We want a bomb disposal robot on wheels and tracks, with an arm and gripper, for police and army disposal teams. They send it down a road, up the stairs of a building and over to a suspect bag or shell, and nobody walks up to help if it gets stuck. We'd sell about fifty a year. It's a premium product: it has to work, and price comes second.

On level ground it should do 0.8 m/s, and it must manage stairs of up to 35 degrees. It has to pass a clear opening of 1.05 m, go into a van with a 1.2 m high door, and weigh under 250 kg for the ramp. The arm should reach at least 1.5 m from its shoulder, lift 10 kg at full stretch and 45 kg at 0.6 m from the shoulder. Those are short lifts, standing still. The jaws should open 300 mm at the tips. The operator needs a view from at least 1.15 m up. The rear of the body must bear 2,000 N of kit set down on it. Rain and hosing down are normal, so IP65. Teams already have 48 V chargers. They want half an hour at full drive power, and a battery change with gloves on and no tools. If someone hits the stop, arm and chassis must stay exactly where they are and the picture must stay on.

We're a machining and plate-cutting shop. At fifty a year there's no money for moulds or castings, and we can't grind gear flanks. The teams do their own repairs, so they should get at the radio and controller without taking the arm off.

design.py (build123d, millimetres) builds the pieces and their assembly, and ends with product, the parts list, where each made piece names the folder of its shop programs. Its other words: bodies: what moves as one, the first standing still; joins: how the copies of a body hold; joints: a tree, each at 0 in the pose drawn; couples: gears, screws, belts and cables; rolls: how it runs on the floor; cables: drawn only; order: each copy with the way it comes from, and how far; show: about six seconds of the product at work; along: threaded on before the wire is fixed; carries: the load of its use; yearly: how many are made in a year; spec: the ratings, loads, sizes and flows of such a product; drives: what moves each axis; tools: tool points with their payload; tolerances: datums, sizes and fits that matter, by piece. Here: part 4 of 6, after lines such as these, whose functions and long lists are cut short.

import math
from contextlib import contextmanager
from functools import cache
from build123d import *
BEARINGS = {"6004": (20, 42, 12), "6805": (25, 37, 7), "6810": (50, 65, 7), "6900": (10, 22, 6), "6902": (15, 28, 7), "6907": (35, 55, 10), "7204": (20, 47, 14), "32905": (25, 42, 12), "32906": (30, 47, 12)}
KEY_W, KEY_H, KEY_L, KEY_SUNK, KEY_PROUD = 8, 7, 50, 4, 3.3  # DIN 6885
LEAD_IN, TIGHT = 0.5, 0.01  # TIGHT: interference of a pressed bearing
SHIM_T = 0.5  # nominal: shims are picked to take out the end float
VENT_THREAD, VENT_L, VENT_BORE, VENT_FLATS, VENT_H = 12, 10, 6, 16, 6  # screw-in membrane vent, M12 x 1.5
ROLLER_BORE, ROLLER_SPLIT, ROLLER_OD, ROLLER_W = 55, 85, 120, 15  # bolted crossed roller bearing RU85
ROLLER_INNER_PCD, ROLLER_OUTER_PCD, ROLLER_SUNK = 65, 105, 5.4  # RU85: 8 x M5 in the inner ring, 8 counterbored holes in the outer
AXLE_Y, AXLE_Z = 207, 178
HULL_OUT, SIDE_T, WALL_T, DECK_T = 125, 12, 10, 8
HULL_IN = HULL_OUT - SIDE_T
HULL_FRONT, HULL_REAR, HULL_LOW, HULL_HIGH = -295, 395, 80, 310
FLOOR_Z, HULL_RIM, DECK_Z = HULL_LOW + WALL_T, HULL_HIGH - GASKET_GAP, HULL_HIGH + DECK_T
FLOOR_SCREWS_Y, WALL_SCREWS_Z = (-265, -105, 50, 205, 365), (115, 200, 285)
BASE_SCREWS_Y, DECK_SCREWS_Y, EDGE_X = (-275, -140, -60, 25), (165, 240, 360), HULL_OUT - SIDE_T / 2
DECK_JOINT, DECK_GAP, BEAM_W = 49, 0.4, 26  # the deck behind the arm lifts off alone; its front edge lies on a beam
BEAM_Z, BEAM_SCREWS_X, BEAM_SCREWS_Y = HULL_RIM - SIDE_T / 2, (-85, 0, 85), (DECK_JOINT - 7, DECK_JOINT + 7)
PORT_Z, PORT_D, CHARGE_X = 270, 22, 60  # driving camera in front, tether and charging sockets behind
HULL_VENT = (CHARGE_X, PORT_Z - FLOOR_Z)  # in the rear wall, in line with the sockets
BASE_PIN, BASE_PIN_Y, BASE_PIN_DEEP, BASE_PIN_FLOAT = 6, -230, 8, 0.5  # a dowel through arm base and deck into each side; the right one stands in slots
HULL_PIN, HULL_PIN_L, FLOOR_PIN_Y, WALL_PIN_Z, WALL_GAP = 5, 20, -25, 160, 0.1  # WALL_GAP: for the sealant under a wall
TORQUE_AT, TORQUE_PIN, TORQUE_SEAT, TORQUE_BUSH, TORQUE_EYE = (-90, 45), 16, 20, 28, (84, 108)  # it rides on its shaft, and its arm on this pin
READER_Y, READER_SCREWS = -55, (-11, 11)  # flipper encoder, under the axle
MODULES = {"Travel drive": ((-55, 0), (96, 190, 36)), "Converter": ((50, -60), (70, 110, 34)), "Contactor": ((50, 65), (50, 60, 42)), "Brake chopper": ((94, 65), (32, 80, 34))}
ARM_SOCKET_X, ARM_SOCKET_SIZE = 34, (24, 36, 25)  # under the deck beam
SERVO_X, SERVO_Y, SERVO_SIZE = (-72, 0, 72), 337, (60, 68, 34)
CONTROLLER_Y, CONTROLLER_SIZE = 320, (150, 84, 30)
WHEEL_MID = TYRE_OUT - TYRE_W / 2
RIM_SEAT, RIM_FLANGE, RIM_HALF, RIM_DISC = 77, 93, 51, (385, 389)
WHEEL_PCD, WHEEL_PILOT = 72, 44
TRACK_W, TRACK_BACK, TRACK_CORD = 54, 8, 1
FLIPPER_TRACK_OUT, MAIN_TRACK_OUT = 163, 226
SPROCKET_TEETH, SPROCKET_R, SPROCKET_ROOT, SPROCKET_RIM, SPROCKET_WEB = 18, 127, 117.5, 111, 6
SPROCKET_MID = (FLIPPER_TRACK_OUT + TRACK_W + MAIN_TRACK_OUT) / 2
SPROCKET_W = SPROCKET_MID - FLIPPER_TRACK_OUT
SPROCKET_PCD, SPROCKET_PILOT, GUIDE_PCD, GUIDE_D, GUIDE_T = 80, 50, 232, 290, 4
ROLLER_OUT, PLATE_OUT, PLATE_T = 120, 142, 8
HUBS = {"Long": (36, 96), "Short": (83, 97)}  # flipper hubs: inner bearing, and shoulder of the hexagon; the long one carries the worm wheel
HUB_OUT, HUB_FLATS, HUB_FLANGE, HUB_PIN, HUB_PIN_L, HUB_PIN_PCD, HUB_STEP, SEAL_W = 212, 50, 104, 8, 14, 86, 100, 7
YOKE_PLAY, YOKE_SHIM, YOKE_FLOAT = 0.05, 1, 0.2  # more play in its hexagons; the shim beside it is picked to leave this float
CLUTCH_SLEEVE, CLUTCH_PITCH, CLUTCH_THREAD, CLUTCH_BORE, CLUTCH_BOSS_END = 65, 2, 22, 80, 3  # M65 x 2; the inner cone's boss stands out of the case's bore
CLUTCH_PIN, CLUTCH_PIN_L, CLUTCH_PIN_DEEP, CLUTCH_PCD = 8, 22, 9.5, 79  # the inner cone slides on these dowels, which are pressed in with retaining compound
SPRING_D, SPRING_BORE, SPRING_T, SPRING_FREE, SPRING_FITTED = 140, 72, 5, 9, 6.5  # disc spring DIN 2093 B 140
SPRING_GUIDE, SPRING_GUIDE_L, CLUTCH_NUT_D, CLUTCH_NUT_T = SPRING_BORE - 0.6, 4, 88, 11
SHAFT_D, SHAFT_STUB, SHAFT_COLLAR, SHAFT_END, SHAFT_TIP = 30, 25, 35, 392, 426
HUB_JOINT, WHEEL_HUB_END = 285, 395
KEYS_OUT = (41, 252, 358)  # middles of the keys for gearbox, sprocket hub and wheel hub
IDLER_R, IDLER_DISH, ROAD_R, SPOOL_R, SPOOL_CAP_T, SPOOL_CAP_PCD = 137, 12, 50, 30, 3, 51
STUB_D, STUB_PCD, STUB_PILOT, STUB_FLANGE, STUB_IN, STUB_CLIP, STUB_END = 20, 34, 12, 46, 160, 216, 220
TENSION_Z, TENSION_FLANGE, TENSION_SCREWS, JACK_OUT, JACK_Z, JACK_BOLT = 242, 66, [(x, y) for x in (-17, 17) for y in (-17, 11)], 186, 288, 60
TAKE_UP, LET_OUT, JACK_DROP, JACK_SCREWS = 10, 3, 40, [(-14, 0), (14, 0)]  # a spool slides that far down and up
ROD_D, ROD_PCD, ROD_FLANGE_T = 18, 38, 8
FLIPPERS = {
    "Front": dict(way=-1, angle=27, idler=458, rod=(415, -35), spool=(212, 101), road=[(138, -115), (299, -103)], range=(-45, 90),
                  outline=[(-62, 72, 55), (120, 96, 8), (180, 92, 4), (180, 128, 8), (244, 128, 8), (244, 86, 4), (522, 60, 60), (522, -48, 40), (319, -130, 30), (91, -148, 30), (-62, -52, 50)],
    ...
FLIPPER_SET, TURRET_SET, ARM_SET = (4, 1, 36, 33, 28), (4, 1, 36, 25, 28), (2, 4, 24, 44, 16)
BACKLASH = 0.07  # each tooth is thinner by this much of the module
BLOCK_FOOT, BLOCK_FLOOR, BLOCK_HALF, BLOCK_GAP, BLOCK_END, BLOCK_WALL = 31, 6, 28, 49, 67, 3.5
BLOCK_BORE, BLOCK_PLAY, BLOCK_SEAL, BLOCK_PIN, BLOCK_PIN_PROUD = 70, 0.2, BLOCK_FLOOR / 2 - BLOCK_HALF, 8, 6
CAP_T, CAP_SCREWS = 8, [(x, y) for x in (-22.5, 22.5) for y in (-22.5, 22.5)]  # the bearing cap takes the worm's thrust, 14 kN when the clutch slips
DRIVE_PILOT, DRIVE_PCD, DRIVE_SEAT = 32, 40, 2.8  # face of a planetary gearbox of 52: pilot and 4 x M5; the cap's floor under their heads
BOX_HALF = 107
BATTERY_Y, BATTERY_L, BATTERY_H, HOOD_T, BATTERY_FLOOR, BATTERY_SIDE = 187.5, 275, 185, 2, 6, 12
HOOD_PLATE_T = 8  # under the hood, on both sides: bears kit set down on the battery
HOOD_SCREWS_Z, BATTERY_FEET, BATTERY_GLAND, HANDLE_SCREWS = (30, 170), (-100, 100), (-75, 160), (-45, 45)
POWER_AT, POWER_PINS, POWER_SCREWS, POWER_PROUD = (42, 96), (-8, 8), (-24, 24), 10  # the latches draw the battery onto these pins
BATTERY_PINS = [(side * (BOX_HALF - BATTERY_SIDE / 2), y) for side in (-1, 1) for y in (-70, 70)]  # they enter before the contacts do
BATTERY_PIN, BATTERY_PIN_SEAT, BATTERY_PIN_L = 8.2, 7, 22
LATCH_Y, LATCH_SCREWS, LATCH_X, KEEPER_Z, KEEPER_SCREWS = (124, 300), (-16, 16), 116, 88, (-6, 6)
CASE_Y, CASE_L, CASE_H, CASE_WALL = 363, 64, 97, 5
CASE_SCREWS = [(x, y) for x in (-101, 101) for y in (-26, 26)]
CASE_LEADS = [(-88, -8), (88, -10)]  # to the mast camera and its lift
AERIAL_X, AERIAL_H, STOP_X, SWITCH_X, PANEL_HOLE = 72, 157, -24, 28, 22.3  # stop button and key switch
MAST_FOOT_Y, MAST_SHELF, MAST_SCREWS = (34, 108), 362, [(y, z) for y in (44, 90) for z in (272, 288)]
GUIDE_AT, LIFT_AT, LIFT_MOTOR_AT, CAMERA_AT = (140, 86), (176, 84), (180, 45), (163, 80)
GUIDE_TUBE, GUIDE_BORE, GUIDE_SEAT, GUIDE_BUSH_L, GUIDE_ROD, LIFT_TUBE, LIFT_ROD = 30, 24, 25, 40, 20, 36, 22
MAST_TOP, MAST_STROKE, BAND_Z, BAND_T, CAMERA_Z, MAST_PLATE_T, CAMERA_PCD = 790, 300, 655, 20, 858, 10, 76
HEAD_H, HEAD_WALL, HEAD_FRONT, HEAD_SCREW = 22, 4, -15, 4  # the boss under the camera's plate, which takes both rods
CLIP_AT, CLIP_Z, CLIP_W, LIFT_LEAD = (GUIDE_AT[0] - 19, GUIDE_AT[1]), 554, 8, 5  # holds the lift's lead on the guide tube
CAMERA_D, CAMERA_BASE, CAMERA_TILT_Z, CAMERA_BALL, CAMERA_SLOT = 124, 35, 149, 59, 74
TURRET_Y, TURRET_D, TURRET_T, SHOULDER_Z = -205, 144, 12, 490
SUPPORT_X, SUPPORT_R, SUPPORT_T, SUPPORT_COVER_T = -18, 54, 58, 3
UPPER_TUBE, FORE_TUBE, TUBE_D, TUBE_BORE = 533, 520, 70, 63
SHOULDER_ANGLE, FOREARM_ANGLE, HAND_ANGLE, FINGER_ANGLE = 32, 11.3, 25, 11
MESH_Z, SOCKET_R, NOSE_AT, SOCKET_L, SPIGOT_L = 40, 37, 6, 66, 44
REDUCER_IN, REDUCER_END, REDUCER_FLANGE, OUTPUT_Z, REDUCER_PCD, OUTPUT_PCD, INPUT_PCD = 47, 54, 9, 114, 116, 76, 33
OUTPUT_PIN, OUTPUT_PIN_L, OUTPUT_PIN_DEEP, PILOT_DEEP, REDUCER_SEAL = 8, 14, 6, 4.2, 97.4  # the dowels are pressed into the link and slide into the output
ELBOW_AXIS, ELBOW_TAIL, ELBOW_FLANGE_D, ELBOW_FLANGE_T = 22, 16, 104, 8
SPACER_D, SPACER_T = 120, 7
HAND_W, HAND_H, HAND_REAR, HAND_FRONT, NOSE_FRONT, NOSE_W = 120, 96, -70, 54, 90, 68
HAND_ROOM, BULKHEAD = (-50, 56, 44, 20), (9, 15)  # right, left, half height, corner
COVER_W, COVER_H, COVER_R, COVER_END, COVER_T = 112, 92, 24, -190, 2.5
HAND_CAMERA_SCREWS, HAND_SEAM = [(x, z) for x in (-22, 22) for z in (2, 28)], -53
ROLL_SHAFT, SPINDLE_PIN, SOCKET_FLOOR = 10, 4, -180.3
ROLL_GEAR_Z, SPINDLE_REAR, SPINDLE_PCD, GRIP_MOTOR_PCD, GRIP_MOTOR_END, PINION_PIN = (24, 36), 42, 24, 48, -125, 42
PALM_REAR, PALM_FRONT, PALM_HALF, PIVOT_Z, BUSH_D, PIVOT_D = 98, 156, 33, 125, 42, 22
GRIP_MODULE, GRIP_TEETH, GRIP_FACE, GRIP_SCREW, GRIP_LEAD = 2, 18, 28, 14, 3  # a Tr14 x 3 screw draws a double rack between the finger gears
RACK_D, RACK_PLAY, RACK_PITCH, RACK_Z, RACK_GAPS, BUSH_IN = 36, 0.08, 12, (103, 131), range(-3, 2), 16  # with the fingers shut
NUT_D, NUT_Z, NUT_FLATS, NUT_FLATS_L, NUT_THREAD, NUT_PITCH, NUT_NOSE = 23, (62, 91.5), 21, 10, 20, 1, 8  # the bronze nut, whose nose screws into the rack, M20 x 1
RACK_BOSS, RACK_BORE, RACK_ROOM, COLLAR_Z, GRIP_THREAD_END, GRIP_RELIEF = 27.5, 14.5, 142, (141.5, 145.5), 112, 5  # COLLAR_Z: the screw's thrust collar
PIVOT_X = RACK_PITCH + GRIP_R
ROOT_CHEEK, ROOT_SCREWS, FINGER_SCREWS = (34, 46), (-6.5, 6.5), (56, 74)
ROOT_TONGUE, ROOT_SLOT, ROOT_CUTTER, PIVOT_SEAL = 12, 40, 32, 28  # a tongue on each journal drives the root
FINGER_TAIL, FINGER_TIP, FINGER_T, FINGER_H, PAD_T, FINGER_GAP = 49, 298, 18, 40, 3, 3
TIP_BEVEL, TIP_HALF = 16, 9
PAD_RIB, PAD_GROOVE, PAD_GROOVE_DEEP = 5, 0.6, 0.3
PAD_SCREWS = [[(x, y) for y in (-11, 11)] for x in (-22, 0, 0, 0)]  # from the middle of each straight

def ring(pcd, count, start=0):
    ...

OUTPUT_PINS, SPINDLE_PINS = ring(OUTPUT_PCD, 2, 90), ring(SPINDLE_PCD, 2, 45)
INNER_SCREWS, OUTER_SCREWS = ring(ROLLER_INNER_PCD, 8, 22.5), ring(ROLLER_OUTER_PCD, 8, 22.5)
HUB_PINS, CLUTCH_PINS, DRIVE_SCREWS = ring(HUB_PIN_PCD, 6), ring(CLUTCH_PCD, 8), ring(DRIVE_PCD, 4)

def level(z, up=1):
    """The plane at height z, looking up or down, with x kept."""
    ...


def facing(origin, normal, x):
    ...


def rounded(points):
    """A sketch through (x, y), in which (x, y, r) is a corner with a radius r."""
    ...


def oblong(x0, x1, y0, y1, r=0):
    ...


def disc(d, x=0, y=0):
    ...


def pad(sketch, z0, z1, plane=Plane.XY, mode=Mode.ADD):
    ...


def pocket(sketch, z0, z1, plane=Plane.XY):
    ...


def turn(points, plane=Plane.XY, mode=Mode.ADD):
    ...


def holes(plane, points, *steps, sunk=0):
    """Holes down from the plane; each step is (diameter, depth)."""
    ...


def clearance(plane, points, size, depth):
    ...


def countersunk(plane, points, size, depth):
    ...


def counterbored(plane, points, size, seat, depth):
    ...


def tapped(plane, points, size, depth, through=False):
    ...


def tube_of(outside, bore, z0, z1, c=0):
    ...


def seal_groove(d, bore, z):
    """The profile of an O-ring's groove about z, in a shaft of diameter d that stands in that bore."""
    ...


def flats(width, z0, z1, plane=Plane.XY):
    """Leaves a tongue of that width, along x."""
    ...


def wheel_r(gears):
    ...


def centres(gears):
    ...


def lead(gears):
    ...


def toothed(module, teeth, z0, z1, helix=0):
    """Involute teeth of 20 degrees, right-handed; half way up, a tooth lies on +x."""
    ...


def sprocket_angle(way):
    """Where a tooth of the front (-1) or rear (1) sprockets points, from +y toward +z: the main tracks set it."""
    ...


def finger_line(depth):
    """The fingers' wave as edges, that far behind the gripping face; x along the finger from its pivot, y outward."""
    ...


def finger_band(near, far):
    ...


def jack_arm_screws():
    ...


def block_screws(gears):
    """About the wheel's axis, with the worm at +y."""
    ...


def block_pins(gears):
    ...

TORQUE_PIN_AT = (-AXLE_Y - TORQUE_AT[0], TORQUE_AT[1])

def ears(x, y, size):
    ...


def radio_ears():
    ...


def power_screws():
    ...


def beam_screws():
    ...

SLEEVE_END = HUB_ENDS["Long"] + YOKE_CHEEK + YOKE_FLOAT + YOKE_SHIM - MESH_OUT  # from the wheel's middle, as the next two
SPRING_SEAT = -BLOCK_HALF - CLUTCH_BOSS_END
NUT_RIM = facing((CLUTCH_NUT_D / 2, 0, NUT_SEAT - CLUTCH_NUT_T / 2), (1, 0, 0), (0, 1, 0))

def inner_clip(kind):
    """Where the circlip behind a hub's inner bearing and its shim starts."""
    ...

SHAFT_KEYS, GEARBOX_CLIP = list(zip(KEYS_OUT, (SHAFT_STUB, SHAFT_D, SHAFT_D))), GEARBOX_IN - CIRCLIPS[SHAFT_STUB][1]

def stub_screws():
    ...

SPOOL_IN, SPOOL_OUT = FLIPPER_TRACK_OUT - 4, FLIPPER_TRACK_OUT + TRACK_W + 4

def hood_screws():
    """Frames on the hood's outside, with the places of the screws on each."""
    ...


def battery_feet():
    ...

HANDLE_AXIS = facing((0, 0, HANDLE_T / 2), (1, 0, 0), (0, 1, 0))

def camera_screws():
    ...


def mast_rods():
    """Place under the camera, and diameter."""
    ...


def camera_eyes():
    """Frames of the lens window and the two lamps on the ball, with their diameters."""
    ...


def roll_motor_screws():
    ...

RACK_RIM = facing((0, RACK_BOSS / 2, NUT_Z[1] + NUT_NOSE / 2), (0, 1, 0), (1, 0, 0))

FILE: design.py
def make_grip_rack():
    """With teeth on both sides."""
    root, tip = RACK_PITCH - 1.25 * GRIP_MODULE, RACK_PITCH + GRIP_MODULE
    half = lambda x: (math.pi / 2 + BACKLASH) * GRIP_MODULE / 2 + (x - RACK_PITCH) * math.tan(math.radians(20))
    with BuildPart() as rack:
        turn(tube_of(RACK_D - RACK_PLAY, RACK_BORE, *RACK_Z))
        chamfer(rack.edges().filter_by(GeomType.CIRCLE).group_by(SortBy.RADIUS)[-1], LEAD_IN)
        turn(tube_of(RACK_BOSS, 0, NUT_Z[1], RACK_Z[0]))
        holes(level(NUT_Z[1], -1), [(0, 0)], (NUT_THREAD, NUT_NOSE + 1.5 * NUT_PITCH), (NUT_THREAD - NUT_PITCH, RACK_Z[0] - NUT_Z[1]))
        tapped(RACK_RIM, [(0, 0)], 4, 5, through=True)
        for side in (-1, 1):
            pocket(oblong(side * tip, side * RACK_D, -RACK_D, RACK_D), *RACK_Z)
            for z in (PIVOT_Z + k * math.pi * GRIP_MODULE for k in RACK_GAPS):
                pocket(rounded([(side * root, z - half(root)), (side * tip, z - half(tip)), (side * tip, z + half(tip)), (side * root, z + half(root))]), -RACK_D, RACK_D, Plane.XZ)
    return rack.part


BUSH_BORE = PIVOT_D + 0.15  # it closes by about 0.08 when the bush is pressed in


def make_finger_gear():
    """The tooth on +x points at the rack when the fingers are shut.."""
    d, across = PIVOT_D - 0.06, Plane.XY.rotated((0, 0, 90))
    with BuildPart() as gear:
        add(toothed(GRIP_MODULE, GRIP_TEETH, -GRIP_FACE / 2, GRIP_FACE / 2))
        turn(tube_of(28, 0, 0.3 - BUSH_IN, BUSH_IN - 0.3))
        turn([(0, -ROOT_SLOT), (d / 2, -ROOT_SLOT, LEAD_IN), *seal_groove(d, BUSH_BORE, -PIVOT_SEAL), *seal_groove(d, BUSH_BORE, PIVOT_SEAL), (d / 2, ROOT_SLOT, LEAD_IN), (0, ROOT_SLOT)])
        flats(ROOT_TONGUE - 0.05, ROOT_CHEEK[0] - 0.2, ROOT_SLOT, across)
        flats(ROOT_TONGUE - 0.05, -ROOT_SLOT, 0.2 - ROOT_CHEEK[0], across)
        for way in (-1, 1):
            tapped(level(way * ROOT_SLOT, way), [(0, y) for y in ROOT_SCREWS], 5, 7.5)
    return gear.part


def make_finger_bush():
    with BuildPart() as bush:
        turn(tube_of(BUSH_D + 0.08, BUSH_BORE, BUSH_IN, PALM_HALF, LEAD_IN))
    return bush.part


FINGER_SEAT = FINGER_GAP - PIVOT_X + PAD_T + FINGER_T
ROOT_OUTER, ROOT_FORK, ROOT_NECK, ROOT_NOSE = 29, 34, 54, 88


def make_finger_root():
    """About its pivot: x along the finger, y outward."""
    inner, outer, step = *ROOT_CHEEK, FINGER_TAIL - 1
    with BuildPart() as root:
        pad(rounded([(-21, -20, 20), (step, -20), (step, ROOT_OUTER), (30, ROOT_OUTER, 30), (-21, 17, 19)]), -outer, outer)
        pocket(oblong(-40, ROOT_FORK, -inner, inner, 5.5), -40, 40, Plane.XZ)
        pocket(oblong(-60, PIVOT_D / 2 + ROOT_CUTTER / 2, -ROOT_SLOT, ROOT_SLOT, ROOT_CUTTER / 2), -ROOT_TONGUE / 2, ROOT_TONGUE / 2, Plane.XZ)
        pad(oblong(step, ROOT_NOSE, FINGER_SEAT, ROOT_OUTER), -outer, outer)
        flank = [(-40, outer), (ROOT_FORK, outer, 16), (ROOT_NECK, FINGER_H / 2, 12), (ROOT_NOSE, FINGER_H / 2, 17)]
        pad(rounded(flank + [(p[0], -p[1], *p[2:]) for p in flank[::-1]]), -40, 40, Plane.XZ, Mode.INTERSECT)
        for way in (-1, 1):
            clearance(level(way * outer, way), [(x, 0) for x in ROOT_SCREWS], 5, outer - inner)
        counterbored(facing((0, ROOT_OUTER, 0), (0, 1, 0), (1, 0, 0)), [(x, 0) for x in FINGER_SCREWS], 6, ROOT_OUTER - FINGER_SEAT - 19, ROOT_OUTER - FINGER_SEAT)
    return root.part


# Pockets in a finger's back: from and to along it, and the floor's height over the gripping plane
FINGER_POCKETS = [(93, 119, 14), (123, 143, 25), (147, 173, 34), (177, 203, 35), (207, 227, 30), (231, 251, 18), (255, 272, 10)]


def finger_tip():
    """Cuts the tip's corners, seen from the gripping face."""
    for way in (-1, 1):
        pocket(rounded([(FINGER_TIP - TIP_BEVEL, way * FINGER_H / 2), (FINGER_TIP, way * TIP_HALF), (FINGER_TIP, way * FINGER_H / 2)]), -60, 60, Plane.XZ)


def pad_face(k, depth):
    """The frame in the middle of a straight of the gripping face, or that far behind it."""
    line = finger_line(depth)[2 * k]
    return facing(line @ 0.5, (line % 0).cross(Vector(0, 0, 1)), line % 0)


def make_finger():
    with BuildPart() as finger:
        pad(finger_band(PAD_T, PAD_T + FINGER_T), -FINGER_H / 2, FINGER_H / 2)
        pocket(rounded([(FINGER_TIP, 10 - PIVOT_X), (FINGER_TIP, 30 - PIVOT_X), (FINGER_TIP - 40, 30 - PIVOT_X)]), -FINGER_H / 2, FINGER_H / 2)
        finger_tip()
        for x0, x1, floor in FINGER_POCKETS:
            pocket(oblong(x0, x1, -FINGER_H / 2 + 4, FINGER_H / 2 - 4, 4.5), -60, PIVOT_X - floor, Plane.XZ)
        tapped(facing((0, FINGER_SEAT, 0), (0, 1, 0), (1, 0, 0)), [(x, 0) for x in FINGER_SCREWS], 6, 12.5)
        for k, points in enumerate(PAD_SCREWS):
            tapped(pad_face(k, PAD_T), points, 3, 6)
    return finger.part


def pad_grooves():
    """For each groove across the pad: the edge of the wave that it lies on, and how far along it."""
    counts = [round(edge.length / PAD_RIB) for edge in finger_line(0)]
    return [(k, (n + 0.5) / count) for k, count in enumerate(counts) for n in range(count)]


def make_finger_pad():
    wave, groove = finger_line(0), Pos(-PAD_GROOVE / 2, -1, -FINGER_H) * Solid.make_box(PAD_GROOVE, 1 + PAD_GROOVE_DEEP, 2 * FINGER_H)
    with BuildPart() as rubber:
        pad(finger_band(0, PAD_T), -FINGER_H / 2, FINGER_H / 2)
        finger_tip()
        add([facing(wave[k] @ t, (0, 0, 1), wave[k] % t) * groove for k, t in pad_grooves()], mode=Mode.SUBTRACT)
        for k, points in enumerate(PAD_SCREWS):
            countersunk(pad_face(k, 0), points, 3, PAD_T)
    return rubber.part


def make_roll_motor():
    face = BULKHEAD[0]
    with BuildPart() as motor:
        turn([(0, -128), (18, -128, 1), (18, -42), (20, -42, 1), (20, face), (12.98, face), (12.98, face + 3), (ROLL_SHAFT / 2 + 0.05, face + 3), (ROLL_SHAFT / 2 + 0.05, face - 12), (0, face - 12)])
        holes(level(face), roll_motor_screws(), (3, 7.5))
    return motor.part


def make_roll_motor_shaft():
    with BuildPart() as shaft:
        pad(disc(ROLL_SHAFT), BULKHEAD[0] - 12, PINION_PIN + 5)
        holes(facing((ROLL_SHAFT / 2, 0, PINION_PIN), (1, 0, 0), (0, 1, 0)), [(0, 0)], (3, ROLL_SHAFT))
    return shaft.part


def make_grip_motor():
    face = ROLL_GEAR_Z[0]
    with BuildPart() as motor:
        turn([(0, GRIP_MOTOR_END), (18, GRIP_MOTOR_END, 1), (18, -36), (20, -36, 1), (20, face - 4), (27.5, face - 4), (27.5, face), (17.98, face), (17.98, face + 2), (16.2, face + 2), (16.2, face), (8.05, face), (8.05, 2), (0, 2)])
        clearance(level(face), ring(GRIP_MOTOR_PCD, 4, 45), 3, 4)
    return motor.part


def make_slip_ring(rotor):
    z = GRIP_MOTOR_END
    with BuildPart() as part:
        turn([(0, z - 45), (7, z - 45), (7, z - 4), (15, z - 4), (15, z), (0, z)] if rotor else [(0, z - 55), (16, z - 55), (16, z - 5), (7.05, z - 5), (7.05, z - 45), (0, z - 45)])
        if not rotor:
            pad(oblong(-20, -14, -5.85, 5.85), z - 55, z - 40)
    return part.part


def make_hand_driver():
    with BuildPart() as unit:  # lies on the cover's right wall
        pad(oblong(COVER_T - COVER_W / 2, COVER_T - COVER_W / 2 + 14, -21, 21), -165, -100)
    return unit.part


def make_hand_camera():
    with BuildPart() as camera:  # in the frame of the case's top, y forward
        pad(oblong(-33, 33, -16, 36, 2), 0, 1)
        pad(oblong(-22, 22, HAND_SEAM + 1, 0, 2), 0, 2)
        pad(oblong(-26, 26, -8, 42, 5), 0, 4)
        pad(oblong(-18, 18, -6, 40, 3), 4, 42)
        chamfer(camera.edges().group_by(Axis.Z)[-1], 2)
        holes(facing((0, 40, 22), (0, 1, 0), (1, 0, 0)), [(0, 0)], (22, 2), (12, 4))
        holes(facing((0, -6, 34), (0, 1, 0), (1, 0, 0)), [(0, 0)], (8, 1))
        clearance(level(4), HAND_CAMERA_SCREWS, 3, 4)
    return camera.part


# ================================================================ putting it together
PLACES, BODIES, STEPS = {}, {"hull": []}, [[]]
JOINS, JOINTS, COUPLES, DRIVES = [], [], [], []
# Every screw goes in with medium threadlocker, which also seals its thread.
FASTENERS = {"Cap screw": "ISO4762", "Sunk screw": "ISO10642", "Button screw": "ISO7380", "Hexagon bolt": "ISO4017", "Set screw": "ISO4026"}
OVER, UP, DOWN = Rot(180, 0, 0), [0, 0, 1], [0, 0, -1]
SIDES = {1: "left", -1: "right"}
ARM_UP = {"shoulder": 30, "elbow": 60}


def frame(origin, normal, x):
    return facing(origin, normal, x).location


def slanted(angle):
    """The direction that far above rearward."""
    return (0, math.cos(math.radians(angle)), math.sin(math.radians(angle)))


def spot(place, x=0, y=0, z=0):
    return [round(v, 4) for v in (place * Pos(x, y, z)).position]


def along(place, x=0, y=0, z=0):
    return [round(v, 6) for v in (place * Pos(x, y, z)).position - place.position]


def copy(name, place, body="hull"):
    PLACES.setdefault(name, []).append(place)
    BODIES.setdefault(body, []).append(f"{name}-{len(PLACES[name])}")
    return BODIES[body][-1]


def put(copies, way=None, travel=0, **how):
    STEPS[-1].append({"put": copies, **({"from": way, "travel": travel} if way else {}), **how})
    return copies


def fit(name, place, body="hull", way=None, travel=0, **how):
    return put([copy(name, place, body)], way, travel, **how)[0]


@contextmanager
def aside(name, way=None, travel=0, **how):
    """What is fitted inside is built on the bench, and then goes in as one."""
    STEPS.append([])
    yield
    steps = STEPS.pop()
    STEPS[-1].append({"group": name, "steps": steps})
    put(["@" + name], way, travel, **how)


def sealed(*copies):
    JOINS.extend([copies[0], other, "glue"] for other in copies[1:])
    return copies[0]


def screws(kind, size, length, face, points, body="hull", travel=0, beside=None, wall=None):
    """Screws that go down into the face. beside gives, for each place, the way it is brought over its hole; wall is the outer wall that they pierce."""
    for group in [[p] for p in points] if beside else [points]:
        copies = [copy(f"{kind} screw M{size}x{length}", face * Pos(*p), body) for p in group]
        if beside:
            put(copies, path=[along(face, z=travel or length + 2), *(along(face, *move) for move in beside(*group[0]))])
        else:
            put(copies, along(face, z=1), travel or length + 2)
        for screw in copies if wall else ():
            sealed(screw, wall)


def dowels(d, length, face, points, host, body):
    """Pressed into the host; the face is that of their inner ends."""
    pins = put([copy(f"Dowel {d}x{length}", face * Pos(*p), body) for p in points], along(face, z=1), length + 2)
    JOINS.extend([pin, host, "press"] for pin in pins)
    return pins


def on(place, plane):
    return place * plane.location


def rings(name, place, inner, outer, way=None, travel=0, **how):
    """A bearing, with the bodies that carry its two rings."""
    return put([copy(name + " inner", place, inner), copy(name + " outer", place, outer)], way, travel, **how)


def hinge(name, base, body, place, axis=(0, 0, 1), **more):
    JOINTS.append({"name": name, "type": "hinge", "on": base, "moves": body, "at": spot(place), "axis": along(place, *axis), **more})


def drive(joint, motor, rated, peak, speed, brake=True):
    DRIVES.append({"joint": joint, "by": list(motor), "rated": rated, "peak": peak, "speed": speed, "brake": brake})


def worm_frames(mesh, gears, tooth, way=1):
    """mesh: the wheel's middle, with the worm along x at +y; tooth: where one of the wheel's teeth points.
    Gives the worm's axis with x toward the wheel, and the worm as it is turned to mesh."""
    axis = mesh * frame((0, centres(gears), 0), (way, 0, 0), (0, -1, 0))
    off = math.radians((tooth - 90) % (360 / gears[3])) * wheel_r(gears)
    return axis, axis * Rot(0, 0, 360 * way * off / lead(gears))


def worm_couple(name, base, mesh, gears, joint, worm_copy, wheel_copy):
    hinge(name, base, name, mesh * Pos(0, centres(gears)), (1, 0, 0))
    COUPLES.append({"follows": name, "drive": joint, "ratio": gears[3] / gears[1], "between": [worm_copy, wheel_copy]})


def crossed_roller(place, turned, body, wall):
    inner, outer = put([copy("Crossed roller inner", turned, body), copy("Crossed roller outer", place)], along(place, z=1), 20)
    screws("Cap", 5, 16, place * Pos(0, 0, ROLLER_W - ROLLER_SUNK), OUTER_SCREWS)
    sealed(outer, wall)
    return inner


def worm_case(joint, kind, mesh, gears, wall, thick):
    """The gear case goes over the wheel with its far bearing, which can't pass the wheel later."""
    axis, _ = worm_frames(mesh, gears, 0)
    with aside(joint + " case", along(mesh, z=-1), 90):
        case = sealed(fit(kind + " gear case", mesh), wall)
        dowels(BLOCK_PIN, 14, mesh * Pos(0, 0, BLOCK_FOOT + BLOCK_PIN_PROUD - 14), block_pins(gears), case, "hull")
        if kind == "Flipper":
            JOINS.append([fit("Clutch bush", mesh, "hull", along(mesh, z=1), 70), case, "press"])
        rings("Bearing 7204", axis * Pos(0, 0, BLOCK_GAP), joint + " worm", "hull", along(axis, z=-1), 135)
    screws("Sunk", 6, 20, mesh * Pos(0, 0, BLOCK_FOOT + thick), block_screws(gears), wall=wall)


def worm_drive(joint, kind, mesh, gears, tooth, wheel):
    """Worm, near bearing and gear motor of a flipper or the turret, in their case."""
    body = joint + " worm"
    axis, spun_to = worm_frames(mesh, gears, tooth)
    out = lambda far: [along(axis, z=-far), along(mesh, z=-70)]
    thread = fit("Drive worm", spun_to, body, path=out(135), lead=lead(gears), at=spot(axis))
    rings("Bearing 7204", axis * Pos(0, 0, -BLOCK_GAP - BEARINGS["7204"][2]), body, "hull", path=out(35))
    fit("Shim 37x47", axis * Pos(0, 0, -BLOCK_GAP - BEARINGS["7204"][2] - SHIM_T), "hull", path=out(16))
    with aside(joint + " motor", path=out(12.6)):
        motor = put([copy(kind + " motor", axis), copy(kind + " motor hub", spun_to, body)])
        fit("Bearing cap", axis, "hull", along(axis, z=1), 12)
        screws("Cap", 5, 12, axis * Pos(0, 0, DRIVE_SEAT - BLOCK_END - CAP_T), DRIVE_SCREWS, travel=22)
    screws("Cap", 6, 18, on(axis, level(-BLOCK_END - CAP_T, -1)), CAP_SCREWS, travel=20, beside=lambda x, y: [(x / 5, -2), (0, 0, 136), (0, -90)])
    worm_couple(body, "hull", mesh, gears, joint, thread, wheel)
    return motor


# ---------------------------------------------------------------- chassis
def end_of(way):
    return "Front" if way < 0 else "Rear"


def axle_frame(way, lift=0):
    """x outward along the flipper, y up; the flipper's drive lies at +z."""
    return frame((0, way * AXLE_Y, AXLE_Z), (way, 0, 0), (0, way, 0)) * Rot(0, 0, lift)


def flipper_frame(side, way, x=0, y=0):
    """At a place on the flipper's plate, with z "out"."""
    place = axle_frame(way, FLIPPERS[end_of(way)]["angle"]) * Pos(x, y)
    return place if side == way else place * OVER


def wheel_frame(side, way):
    return frame((0, way * AXLE_Y, AXLE_Z), (side, 0, 0), slanted(sprocket_angle(way)))


def wheel_name(side, way):
    return f"{SIDES[side]} {end_of(way).lower()} wheel"


ROLLERS, SPROCKETS, AXLES, FLIPPER_HUBS = {}, {}, {}, {}  # what each track runs on


def roller(kind, name, place, base, track_name):
    """An idler, road roller or spool on its two bearings, with the circlip."""
    out, wide = along(place, z=1), BEARINGS["6004"][2]
    with aside(name, out, 70):
        wheel = fit(kind, place, name)
        for z, way in ((STUB_IN, -1), (STUB_CLIP - wide, 1)):
            JOINS.append([rings("Bearing 6004", place * Pos(0, 0, z), base, name, along(place, z=way), 20)[1], wheel, "press"])
    fit("Circlip 20", place * Pos(0, 0, STUB_CLIP), base, out, 10)
    if kind == "Spool":
        fit("Spool cap", place * Pos(0, 0, SPOOL_OUT), name, out, 5)
        screws("Sunk", 3, 8, place * Pos(0, 0, SPOOL_OUT + SPOOL_CAP_T), ring(SPOOL_CAP_PCD, 2, 90), name)
    hinge(name, base, name, frame(spot(place, z=(STUB_IN + STUB_CLIP) / 2), (1, 0, 0), (0, 1, 0)))
    ROLLERS.setdefault(track_name, []).append((name, wheel, kind == "Spool"))


def lay_flipper(side, way):
    end = end_of(way)
    f, body, corner = FLIPPERS[end], f"{end.lower()} flippers", f"{SIDES[side]} {end.lower()}"
    out, face = [side, 0, 0], flipper_frame(side, way) * Pos(0, 0, PLATE_OUT + PLATE_T)
    with aside(corner + " flipper", out, 300):
        plate = fit(f"{end} flipper plate", axle_frame(way, f["angle"]) * Pos(0, 0, side * way * (PLATE_OUT + PLATE_T / 2)), body)
        dowels(HUB_PIN, HUB_PIN_L, face * Pos(0, 0, -HUB_PIN_L), HUB_PINS, plate, body)
        wheels = [("Idler", "idler", (f["idler"], 0)), *[("Road roller", f"roller {k + 1}", p) for k, p in enumerate(f["road"])], ("Spool", "spool", f["spool"])]
        for kind, name, p in wheels:
            place = flipper_frame(side, way, *p) * Rot(0, 0, -90 * side * way)
            fit("Stub axle", place, body, out, 10)
            screws("Cap", 6, 16, on(place, level(PLATE_OUT, -1)), stub_screws(), body)
            if kind == "Spool":
                block = place * Pos(JACK_DROP, 0, PLATE_OUT + PLATE_T) * Rot(0, 0, 90)
                fit("Jack block", block, body, out, 10)
                screws("Cap", 4, 16, on(block, level(-PLATE_T, -1)), JACK_SCREWS, body)
                screws("Cap", 4, 30, block * frame((0, -6, PLATE_T / 2), (0, -1, 0), (1, 0, 0)), [(0, 0)], body)
            roller(kind, f"{corner} {name}", place, body, corner)
    screws("Cap", 5, 25, face, INNER_SCREWS, body)


def shaft_key(shaft, k, body):
    d = SHAFT_D if k else SHAFT_STUB
    fit("Key", shaft * frame((d / 2 - KEY_SUNK, 0, KEYS_OUT[k]), (1, 0, 0), (0, 0, 1)), body, along(shaft, x=1), 6)


def lay_clutch(mesh, body):
    inward, face = along(mesh, z=-1), FLIPPER_SET[4] / 2
    with aside(body + " clutch", inward, 90):
        cone = fit("Outer cone", mesh, body)
        dowels(CLUTCH_PIN, CLUTCH_PIN_L, mesh * Pos(0, 0, face - CLUTCH_PIN_L), CLUTCH_PINS, cone, body)
        wheel = fit("Flipper wheel", mesh, body, inward, 75)
        fit("Inner cone", mesh, body, inward, 60)
        fit("O-ring 76x2", mesh * Pos(0, 0, BLOCK_SEAL), body, inward, 35)
    return wheel


def load_clutch(mesh, body):
    """Springs and nut go on when the gear case is in place."""
    inward, rims = along(mesh, z=-1), mesh * Pos(0, 0, SPRING_SEAT - SPRING_FITTED)
    for spring in (rims, rims * OVER):
        fit("Clutch spring", spring, body, inward, 45)
    fit("Clutch nut", mesh, body, inward, 35)
    screws("Set", 6, 10, on(mesh, NUT_RIM.offset((CLUTCH_SLEEVE - CLUTCH_NUT_D) / 2 + 10)), [(0, 0)], body, 14)
    fit("Shim 56x72", mesh * Pos(0, 0, SLEEVE_END - YOKE_SHIM), body, inward, 20)


def lay_axle(side, way, plate, hull_plate):
    """One corner's crossed roller bearing, and in it the flipper's hub with the wheel's shaft."""
    kind, flippers, wheel = "Long" if side == way else "Short", f"{end_of(way).lower()} flippers", wheel_name(side, way)
    hub, shaft, out, inward = flipper_frame(side, way), wheel_frame(side, way), [side, 0, 0], [-side, 0, 0]
    race = crossed_roller(plate * Pos(side * way * AXLE_Y, 0, ROLLER_OUT - HULL_IN), hub * Pos(0, 0, ROLLER_OUT), flippers, hull_plate)
    with aside(wheel + " shaft", out, 145):
        tube = sealed(fit(kind + " flipper hub", hub, flippers), race)
        rings("Bearing 32905", hub * Pos(0, 0, HUBS[kind][0]), wheel, flippers, inward, 40)
        rings("Bearing 32906", hub * Pos(0, 0, HUB_OUT - SEAL_W) * OVER, wheel, flippers, out, 22)
        axle = fit("Idle shaft" if side == way else "Axle shaft", shaft, wheel, out, 220)
        fit("Shim 25x35", shaft * Pos(0, 0, HUBS[kind][0] - SHIM_T), wheel, inward, 90)
        JOINS.append([fit("Circlip 25", shaft * Pos(0, 0, inner_clip(kind)), wheel, inward, 90), axle, "snap"])
        JOINS.append([fit("Shaft seal", hub * Pos(0, 0, HUB_OUT - SEAL_W), flippers, out, 225), tube, "press"])
    hinge(wheel, "hull", wheel, frame(spot(shaft, z=(HUBS[kind][0] + HUB_OUT) / 2), (1, 0, 0), (0, 1, 0)))
    AXLES[side, way], FLIPPER_HUBS[side, way] = axle, tube


def lay_gearbox(side, plate, hull_plate):
    """The travel gear motor hangs on its shaft and goes on together with the yoke that reaches round it."""
    way, inward = -side, [-side, 0, 0]
    flippers, wheel, shaft = f"{end_of(way).lower()} flippers", wheel_name(side, way), wheel_frame(side, way)
    JOINS.append([fit("Flipper encoder ring", flipper_frame(side, way) * Pos(0, 0, HULL_IN - 13), flippers, inward, 115), FLIPPER_HUBS[side, way], "glue"])
    fit("Flipper encoder", plate * Pos(-AXLE_Y), "hull", inward, 20)
    screws("Cap", 3, 20, on(plate * Pos(-AXLE_Y, READER_Y - 12), level(-12, -1)), [(x, 0) for x in READER_SCREWS])
    pin = plate * Pos(*TORQUE_PIN_AT, -HULL_IN)
    stud, bush = fit("Torque pin", pin, "hull", inward, 15), copy("Torque bush", pin * Pos(0, 0, TORQUE_EYE[0]))
    JOINS.extend([[stud, hull_plate, "press"], [bush, stud, "press"]])
    shaft_key(shaft, 0, wheel)
    motor = [copy("Travel motor", axle_frame(way)), copy("Travel motor output", shaft, wheel)]
    put(motor + [bush, copy("Flipper yoke", axle_frame(way, FLIPPERS[end_of(way)]["angle"]), flippers)], inward, 115)
    JOINS.append([fit("Circlip 25", shaft * Pos(0, 0, GEARBOX_CLIP), wheel, inward, 60), AXLES[side, way], "snap"])
    drive(wheel, motor, 120, 240, 320)


def lay_side(side):
    plate = frame((side * HULL_IN, 0, AXLE_Z), (side, 0, 0), (0, side, 0))
    out, mesh = [side, 0, 0], plate * Pos(AXLE_Y, 0, -BLOCK_FOOT)
    f, flippers = FLIPPERS[end_of(side)], f"{end_of(side).lower()} flippers"
    with aside(SIDES[side] + " side", out, 170):
        hull_plate = fit(f"{SIDES[side].title()} hull side", plate)
        dowels(BASE_PIN, 24, Pos(0, 0, HULL_RIM - BASE_PIN_DEEP), [(side * EDGE_X, BASE_PIN_Y)], hull_plate, "hull")
        for way in (-1, 1):
            lay_axle(side, way, plate, hull_plate)
        clutch = mesh * Rot(0, 0, f["angle"])
        worm_wheel = lay_clutch(clutch, flippers)
        worm_case(flippers, "Flipper", mesh, FLIPPER_SET, hull_plate, SIDE_T)
        axle = frame((0, 0, TENSION_Z), out, (0, side, 0))
        fit("Tension axle", axle, "hull", out, 10)
        screws("Cap", 6, 20, axle * Pos(0, 0, HULL_OUT + 8), TENSION_SCREWS)
        roller("Spool", f"{SIDES[side]} main spool", axle * Pos(0, 0, MAIN_TRACK_OUT - FLIPPER_TRACK_OUT), "hull", SIDES[side])
        fit("Jack arm", frame((side * HULL_OUT, 0, JACK_Z), UP, (0, -side, 0)), "hull", UP, 20)
        screws("Cap", 5, 25, on(plate, level(0, -1)), [(x, -y) for x, y in jack_arm_screws()], travel=27, wall=hull_plate)
        bolt = Pos(side * JACK_OUT, 0, TENSION_Z + 13 + JACK_BOLT)
        fit("Nut M8", Pos(side * JACK_OUT, 0, JACK_Z + 6), "hull", UP, 10)
        fit(f"Hexagon bolt M8x{JACK_BOLT}", bolt, "hull", UP, JACK_BOLT + 2)
        hinge(flippers, "hull", flippers, axle_frame(side), range=[a - f["angle"] for a in f["range"]], after=ARM_UP)
        drive(flippers, worm_drive(flippers, "Flipper", mesh, FLIPPER_SET, f["angle"], worm_wheel), 600, 800, 11)
        load_clutch(clutch, flippers)
        lay_gearbox(side, plate, hull_plate)
    dowels(HULL_PIN, HULL_PIN_L, plate * Pos(0, -AXLE_Z, SIDE_T - HULL_PIN_L), [(side * FLOOR_PIN_Y, HULL_LOW + WALL_T / 2)], hull_plate, "hull")
    screws("Sunk", 5, 25, plate * Pos(0, -AXLE_Z, SIDE_T), [(side * y, HULL_LOW + WALL_T / 2) for y in FLOOR_SCREWS_Y])
    return hull_plate


ARM_SOCKET = frame((ARM_SOCKET_X, DECK_JOINT, HULL_RIM - SIDE_T), DOWN, (0, -1, 0))


def lay_hull():
    floor = fit("Floor", Pos(0, 0, HULL_LOW))
    for name, at, size in [(name, *place) for name, place in MODULES.items()] + [("Servo drive", (x, SERVO_Y), SERVO_SIZE) for x in SERVO_X]:
        fit(name, Pos(*at, FLOOR_Z) * Rot(0, 0, 180 * (name == "Travel drive")), "hull", path=[[0, 0, 2], [0, 200, 0]] if at[1] > AXLE_Y else [[0, 0, 2], [math.copysign(200, at[0]), 0, 0]])
        screws("Cap", 4, 8, Pos(0, 0, FLOOR_Z + 3), ears(*at, size))
    sides = [sealed(lay_side(side), floor) for side in SIDES]
    with aside("deck beam", UP, 45):
        sealed(fit("Deck beam", Pos(0, 0, BEAM_Z)), *sides)
        fit("Arm socket", ARM_SOCKET, "hull", DOWN, 5)
        screws("Cap", 4, 10, ARM_SOCKET * Pos(0, 0, 3), ears(0, 0, ARM_SOCKET_SIZE))
    for side in SIDES:
        screws("Sunk", 4, 20, frame((side * HULL_OUT, 0, BEAM_Z), (side, 0, 0), (0, 1, 0)), [(y, 0) for y in BEAM_SCREWS_Y])
    for way, y, name, units in ((-1, HULL_FRONT, "End wall", {"Driving camera": 0}), (1, HULL_REAR, "Rear wall", {"Tether socket": 0, "Charging socket": -CHARGE_X})):
        wall = frame((0, y - way * WALL_T / 2, FLOOR_Z), (0, way, 0), (-way, 0, 0))
        sealed(fit(name, wall, "hull", [0, way, 0], 15), floor, *sides)
        for side, hull_plate in zip(SIDES, sides):
            face = frame((side * HULL_OUT, y - way * WALL_T / 2, 0), (side, 0, 0), (0, 0, 1))
            dowels(HULL_PIN, HULL_PIN_L, face * Pos(0, 0, -HULL_PIN_L), [(WALL_PIN_Z, 0)], hull_plate, "hull")
            screws("Sunk", 5, 25, face, [(z, 0) for z in WALL_SCREWS_Z])
        for unit, x in units.items():
            fit(unit, wall * Pos(x, PORT_Z - FLOOR_Z, WALL_T / 2), "hull", [0, way, 0], 30)
        if way > 0:
            fit("Vent", wall * Pos(*HULL_VENT, WALL_T / 2), "hull", [0, way, 0], VENT_L + 2)

def lay_running_gear():
    """The tracks are endless: they go on from the side with the spools off."""
    for way in (-1, 1):
        for side in SIDES:
            lay_flipper(side, way)
        f, body = FLIPPERS[end_of(way)], f"{end_of(way).lower()} flippers"
        flanges = [on(flipper_frame(side, way, *f["rod"]), level(PLATE_OUT, -1)) for side in SIDES]
        with aside(body + " rod", along(axle_frame(way, f["angle"]), y=-1), 150):
            rod = fit("Cross rod", flipper_frame(way, way, *f["rod"]), body)
            for flange in flanges:
                JOINS.append([fit("Rod flange", flange, body, along(flange, z=-1), 32), rod, "weld"])
        for flange in flanges:
            screws("Cap", 6, 16, flange * Pos(0, 0, ROD_FLANGE_T), ring(ROD_PCD, 4), body, beside=lambda x, y: [(10 * x, 10 * y)])
    for side in SIDES:
        out = [side, 0, 0]
        for way in (-1, 1):
            shaft, body = wheel_frame(side, way), wheel_name(side, way)
            shaft_key(shaft, 1, body)
            with aside(body + " sprockets", out, 270):
                fit("Sprocket hub", shaft, body)
                outer = fit("Sprocket", shaft * Pos(0, 0, SPROCKET_MID), body, [-side, 0, 0], 70)
                inner = fit("Sprocket", shaft * Pos(0, 0, SPROCKET_MID) * OVER, body, [-side, 0, 0], 10)
                screws("Cap", 6, 25, on(shaft, level(SPROCKET_MID - SPROCKET_WEB, -1)), ring(SPROCKET_PCD, 6), body)
            JOINS.append([fit("Circlip 30", shaft * Pos(0, 0, HUB_JOINT + 0.1), body, out, 145), AXLES[side, way], "snap"])  # keeps the sprockets on without the wheel
            SPROCKETS[side, way] = inner, outer
            end = end_of(way)
            belt = fit(f"{end} flipper track", axle_frame(way, FLIPPERS[end]["angle"]) * Pos(0, 0, side * way * (FLIPPER_TRACK_OUT + TRACK_W / 2)), f"{end.lower()} flippers", in_place="wound")
            for name, wheel, crossed in ROLLERS[f"{SIDES[side]} {end.lower()}"]:
                COUPLES.append({"follows": name, "drive": body, "between": [wheel, inner], "belt": belt, "crossed": crossed})
        belt = fit("Main track", frame((side * (MAIN_TRACK_OUT + TRACK_W / 2), 0, AXLE_Z), (1, 0, 0), (0, 1, 0)), "hull", in_place="wound")
        for name, wheel, crossed in [(wheel_name(side, side), SPROCKETS[side, side][1], False), *ROLLERS[SIDES[side]]]:
            COUPLES.append({"follows": name, "drive": wheel_name(side, -side), "between": [wheel, SPROCKETS[side, -side][1]], "belt": belt, "crossed": crossed})
        for way in (-1, 1):
            guide, body = wheel_frame(side, way) * Pos(0, 0, SPROCKET_MID + SPROCKET_W), wheel_name(side, way)
            fit("Guide ring", guide, body, out, 150)
            screws("Cap", 4, 12, guide * Pos(0, 0, GUIDE_T), ring(GUIDE_PCD, 3), body)


def lay_wheels():
    tyres = []
    for side in SIDES:
        for way in (-1, 1):
            shaft, body, out = wheel_frame(side, way), wheel_name(side, way), [side, 0, 0]
            shaft_key(shaft, 2, body)
            with aside(body, out, 150):
                fit("Wheel hub", shaft, body)
                tread = frame(spot(shaft, z=WHEEL_MID), (1, 0, 0), slanted(280))
                tyres.append([body, put([copy("Tyre", tread, body), copy("Rim", shaft * Pos(0, 0, WHEEL_MID), body)], out, 100)[0]])
                put([copy("Hexagon bolt M8x16", shaft * Pos(*p, RIM_DISC[1]), body) for p in ring(WHEEL_PCD, 4, 45)], out, 18)
            fit("Washer M20", shaft * Pos(0, 0, WHEEL_HUB_END), body, out, 35)
            fit("Lock nut M20", shaft * Pos(0, 0, WHEEL_HUB_END + 3), body, out, 35)
    return tyres


# ---------------------------------------------------------------- deck
BATTERY = Pos(0, BATTERY_Y, DECK_Z)
RADIO_CASE = Pos(0, CASE_Y, DECK_Z)
CAMERA = Pos(*CAMERA_AT, CAMERA_Z)


def lay_deck():
    fit("Deck gasket", Pos(0, 0, HULL_RIM), "hull", UP, 5)
    sealed(fit("Front deck", Pos(0, 0, HULL_RIM), "hull", UP, 20), "Left hull side-1", "Right hull side-1", "End wall-1", "Deck beam-1")
    with aside("rear deck", UP, 60):
        deck = fit("Rear deck", Pos(0, 0, HULL_HIGH))
        JOINS.extend([pin, deck, "press"] for pin in put([copy("Battery pin", BATTERY * Pos(*p)) for p in BATTERY_PINS], UP, 10))
        under = Pos(0, CONTROLLER_Y, HULL_HIGH) * OVER
        fit("Controller", under, "hull", DOWN, 10)
        screws("Cap", 4, 10, under * Pos(0, 0, 3), ears(0, 0, CONTROLLER_SIZE), wall=deck)
        sealed(fit("Power socket", Pos(*POWER_AT, HULL_HIGH), "hull", DOWN, 12), deck)
        screws("Cap", 4, 10, level(HULL_HIGH - 3, -1).location, [(x, -y) for x, y in power_screws()], wall=deck)
        fit("Radio", RADIO_CASE * Rot(0, 0, 90), "hull", UP, 10)
        screws("Cap", 4, 10, Pos(0, 0, DECK_Z + 3), radio_ears())
        top = RADIO_CASE * Pos(0, 0, CASE_H)
        fit("Radio gasket", RADIO_CASE, "hull", UP, 35)
        with aside("radio case", UP, 40):
            case = fit("Radio case", RADIO_CASE)
            for p in CASE_LEADS:
                sealed(fit("Lead bush", top * Pos(*p), "hull", UP, 8), case)
            put([copy("Aerial", top * Pos(x, 8)) for x in (-AERIAL_X, AERIAL_X)], UP, 12)
            for name, x in (("Stop button", STOP_X), ("Key switch", SWITCH_X)):
                fit(name, top * Pos(x), "hull", UP, 50)
                fit("Panel nut", top * Pos(x, 0, -CASE_WALL - 5), "hull", DOWN, 45)
        screws("Sunk", 4, 16, on(RADIO_CASE, level(-DECK_T, -1)), CASE_SCREWS, wall=deck)
    screws("Sunk", 6, 20, Pos(0, 0, DECK_Z), [(x, y) for x in (-EDGE_X, EDGE_X) for y in DECK_SCREWS_Y])
    screws("Sunk", 4, 16, Pos(0, 0, DECK_Z), beam_screws())


def lay_battery():
    catches = [frame((side * BOX_HALF, y, DECK_Z), UP, (side, 0, 0)) for side in SIDES for y in LATCH_Y]
    lid = BATTERY * Pos(0, 0, BATTERY_H)
    hinge("handle", "hull", "handle", on(lid, HANDLE_AXIS), range=[0, 180], holds_by="hand")
    with aside("battery", UP, BATTERY_PIN_L + 4):
        floor = fit("Battery floor", BATTERY)
        JOINS.append([fit("Cell pack", BATTERY * Pos(0, 0, BATTERY_FLOOR), "hull", UP, 25), floor, "glue"])
        sides = [sealed(fit(f"{SIDES[side].title()} battery side", BATTERY * frame((side * BOX_HALF, 0, 0), (side, 0, 0), (0, side, 0)), "hull", [side, 0, 0], 15), floor) for side in SIDES]
        screws("Sunk", 4, 16, BATTERY * OVER, battery_feet())
        plate = sealed(fit("Hood plate", BATTERY * Pos(0, 0, BATTERY_H - HOOD_T - HOOD_PLATE_T), "hull", UP, 10), *sides)
        with aside("hood", UP, BATTERY_H + 5):
            hood = sealed(fit("Battery hood", BATTERY), floor, plate, *sides)
            put([copy("Handle", lid), copy("Handle bail", lid, "handle")], UP, 5)
            screws("Button", 5, 8, on(BATTERY, level(BATTERY_H - HOOD_T, -1)), [(x, 0) for x in HANDLE_SCREWS], wall=hood)
        for (plane, points), length in zip(hood_screws(), (8, 8, 16)):  # the upper ones pass the plate
            screws("Button", 4, length, on(BATTERY, plane), points)
        fit("Gland", BATTERY * frame((-BOX_HALF, *BATTERY_GLAND), (-1, 0, 0), (0, 1, 0)), "hull", [-1, 0, 0], 10)
        fit("Vent", BATTERY * frame((BOX_HALF, *BATTERY_GLAND), (1, 0, 0), (0, 1, 0)), "hull", [1, 0, 0], VENT_L + 2)
        for catch in catches:
            fit("Keeper", catch, "hull", along(catch, x=1), 5)
            screws("Button", 3, 8, catch * frame((2, 0, KEEPER_Z), (1, 0, 0), (0, 1, 0)), [(y, 0) for y in KEEPER_SCREWS])
    for catch in catches:
        fit("Latch", catch, "hull", path=[[0, 0, 3.2], along(catch, x=20)])
        screws("Cap", 4, 10, catch * Pos(LATCH_X - BOX_HALF, 0, 3), [(0, y) for y in LATCH_SCREWS])


def lay_mast():
    shelf, guide = Pos(0, 0, MAST_SHELF), Pos(*GUIDE_AT, MAST_SHELF)
    with aside("mast", UP, 120):
        foot = fit("Mast foot", shelf)
        plug = fit("Guide plug", guide, "hull", UP, 15)
        tube = fit("Guide tube", guide, "hull", UP, 25)
        bush = fit("Guide bush", Pos(*GUIDE_AT, MAST_TOP), "hull", UP, 45)
        JOINS.extend([[plug, foot, "press"], [tube, plug, "glue"], [bush, tube, "press"]])
        lift = put([copy("Mast lift", shelf * Pos(*LIFT_AT)), copy("Mast lift rod", shelf * Pos(*LIFT_AT), "mast")], UP, 10)
        screws("Cap", 6, 25, on(shelf, level(-16, -1)), [(x, -y) for x, y in (LIFT_AT, LIFT_MOTOR_AT)])
        fit("Mast band", Pos(0, 0, BAND_Z), "hull", UP, 200)
        for (x, y), d in ((GUIDE_AT, GUIDE_TUBE), (LIFT_AT, LIFT_TUBE)):
            screws("Set", 5, 6, frame((x, y + d / 2 + 6, BAND_Z + BAND_T / 2), (0, 1, 0), (1, 0, 0)), [(0, 0)], travel=10)
        JOINS.append([fit("Cable clip", Pos(*CLIP_AT, CLIP_Z), "hull", [-1, 0, 0], 5), tube, "glue"])
        fit("Guide rod", Pos(*GUIDE_AT, CAMERA_Z - MAST_PLATE_T), "mast", UP, 400)
        fit("Mast plate", CAMERA, "mast", UP, 5)
        screws("Sunk", 6, 20, Pos(0, 0, CAMERA_Z), [GUIDE_AT, LIFT_AT], "mast")
        for x, y, d in mast_rods():
            screws("Cap", HEAD_SCREW, 12, CAMERA * frame((x, y - d / 2 - 12, -MAST_PLATE_T - HEAD_H / 2), (0, -1, 0), (1, 0, 0)), [(0, 0)], "mast")
        ball = CAMERA * Pos(0, 0, CAMERA_TILT_Z)
        unit = [copy("Camera base", CAMERA, "mast"), copy("Camera fork", CAMERA, "camera fork"), copy("Camera ball", ball, "camera ball")]
        put(unit + [copy("Camera window" if k == 0 else "Camera lamp", on(ball, plane), "camera ball") for k, (plane, _) in enumerate(camera_eyes())], UP, 10)
        screws("Cap", 5, 18, on(CAMERA, level(-MAST_PLATE_T, -1)), camera_screws(), "mast")
    screws("Cap", 6, 20, frame((HULL_OUT + 12, 0, 0), (1, 0, 0), (0, 1, 0)), MAST_SCREWS, travel=27, beside=lambda y, z: [(26 - y, 0), (0, 320 - z), (-80, 0), (0, 150)])
    JOINTS.append({"name": "mast", "type": "slide", "on": "hull", "moves": "mast", "at": [*GUIDE_AT, MAST_TOP], "axis": UP, "range": [0, MAST_STROKE]})
    hinge("camera pan", "mast", "camera fork", CAMERA * Pos(0, 0, CAMERA_BASE))
    hinge("camera tilt", "camera fork", "camera ball", ball, (-1, 0, 0), range=[-15, 90])
    drive("mast", lift, 500, 750, 20)
    drive("camera pan", unit[:2], 1, 2, 60, brake=False)
    drive("camera tilt", unit[1:], 1, 2, 60, brake=False)


# ---------------------------------------------------------------- arm
BASE = Pos(0, TURRET_Y, DECK_Z)
SUPPORT = frame((SUPPORT_X, TURRET_Y, SHOULDER_Z), (1, 0, 0), (0, 1, 0))
SHOULDER = SUPPORT * Pos(0, 0, -OUTPUT_Z) * Rot(0, 0, 180 + SHOULDER_ANGLE)
ELBOW = SHOULDER * Pos(-UPPER_TUBE - 2 * SOCKET_L, 0, 2 * MESH_Z) * Rot(0, 180, 0)
SOCKET = frame(spot(ELBOW, z=OUTPUT_Z), (-1, 0, 0), slanted(FOREARM_ANGLE - 90))
WRIST = frame(spot(SOCKET, 0, FORE_TUBE + 2 * SOCKET_L, ELBOW_AXIS), (1, 0, 0), slanted(180 + FOREARM_ANGLE)) * Pos(0, -centres(ARM_SET), -MESH_Z)
SPACER = frame(spot(WRIST, z=OUTPUT_Z), (1, 0, 0), slanted(180 + HAND_ANGLE))
HAND = frame(spot(SPACER, z=SPACER_T + HAND_W / 2), slanted(180 + HAND_ANGLE), (1, 0, 0))


def pinned_link(name, place, body, way, travel):
    """A piece that lies on a reducer's output gets its two dowels on the bench."""
    with aside(name.lower(), way, travel):
        link = fit(name, place, body)
        dowels(OUTPUT_PIN, OUTPUT_PIN_L, on(place, level(OUTPUT_PIN_DEEP, -1)), OUTPUT_PINS, link, body)
    return link
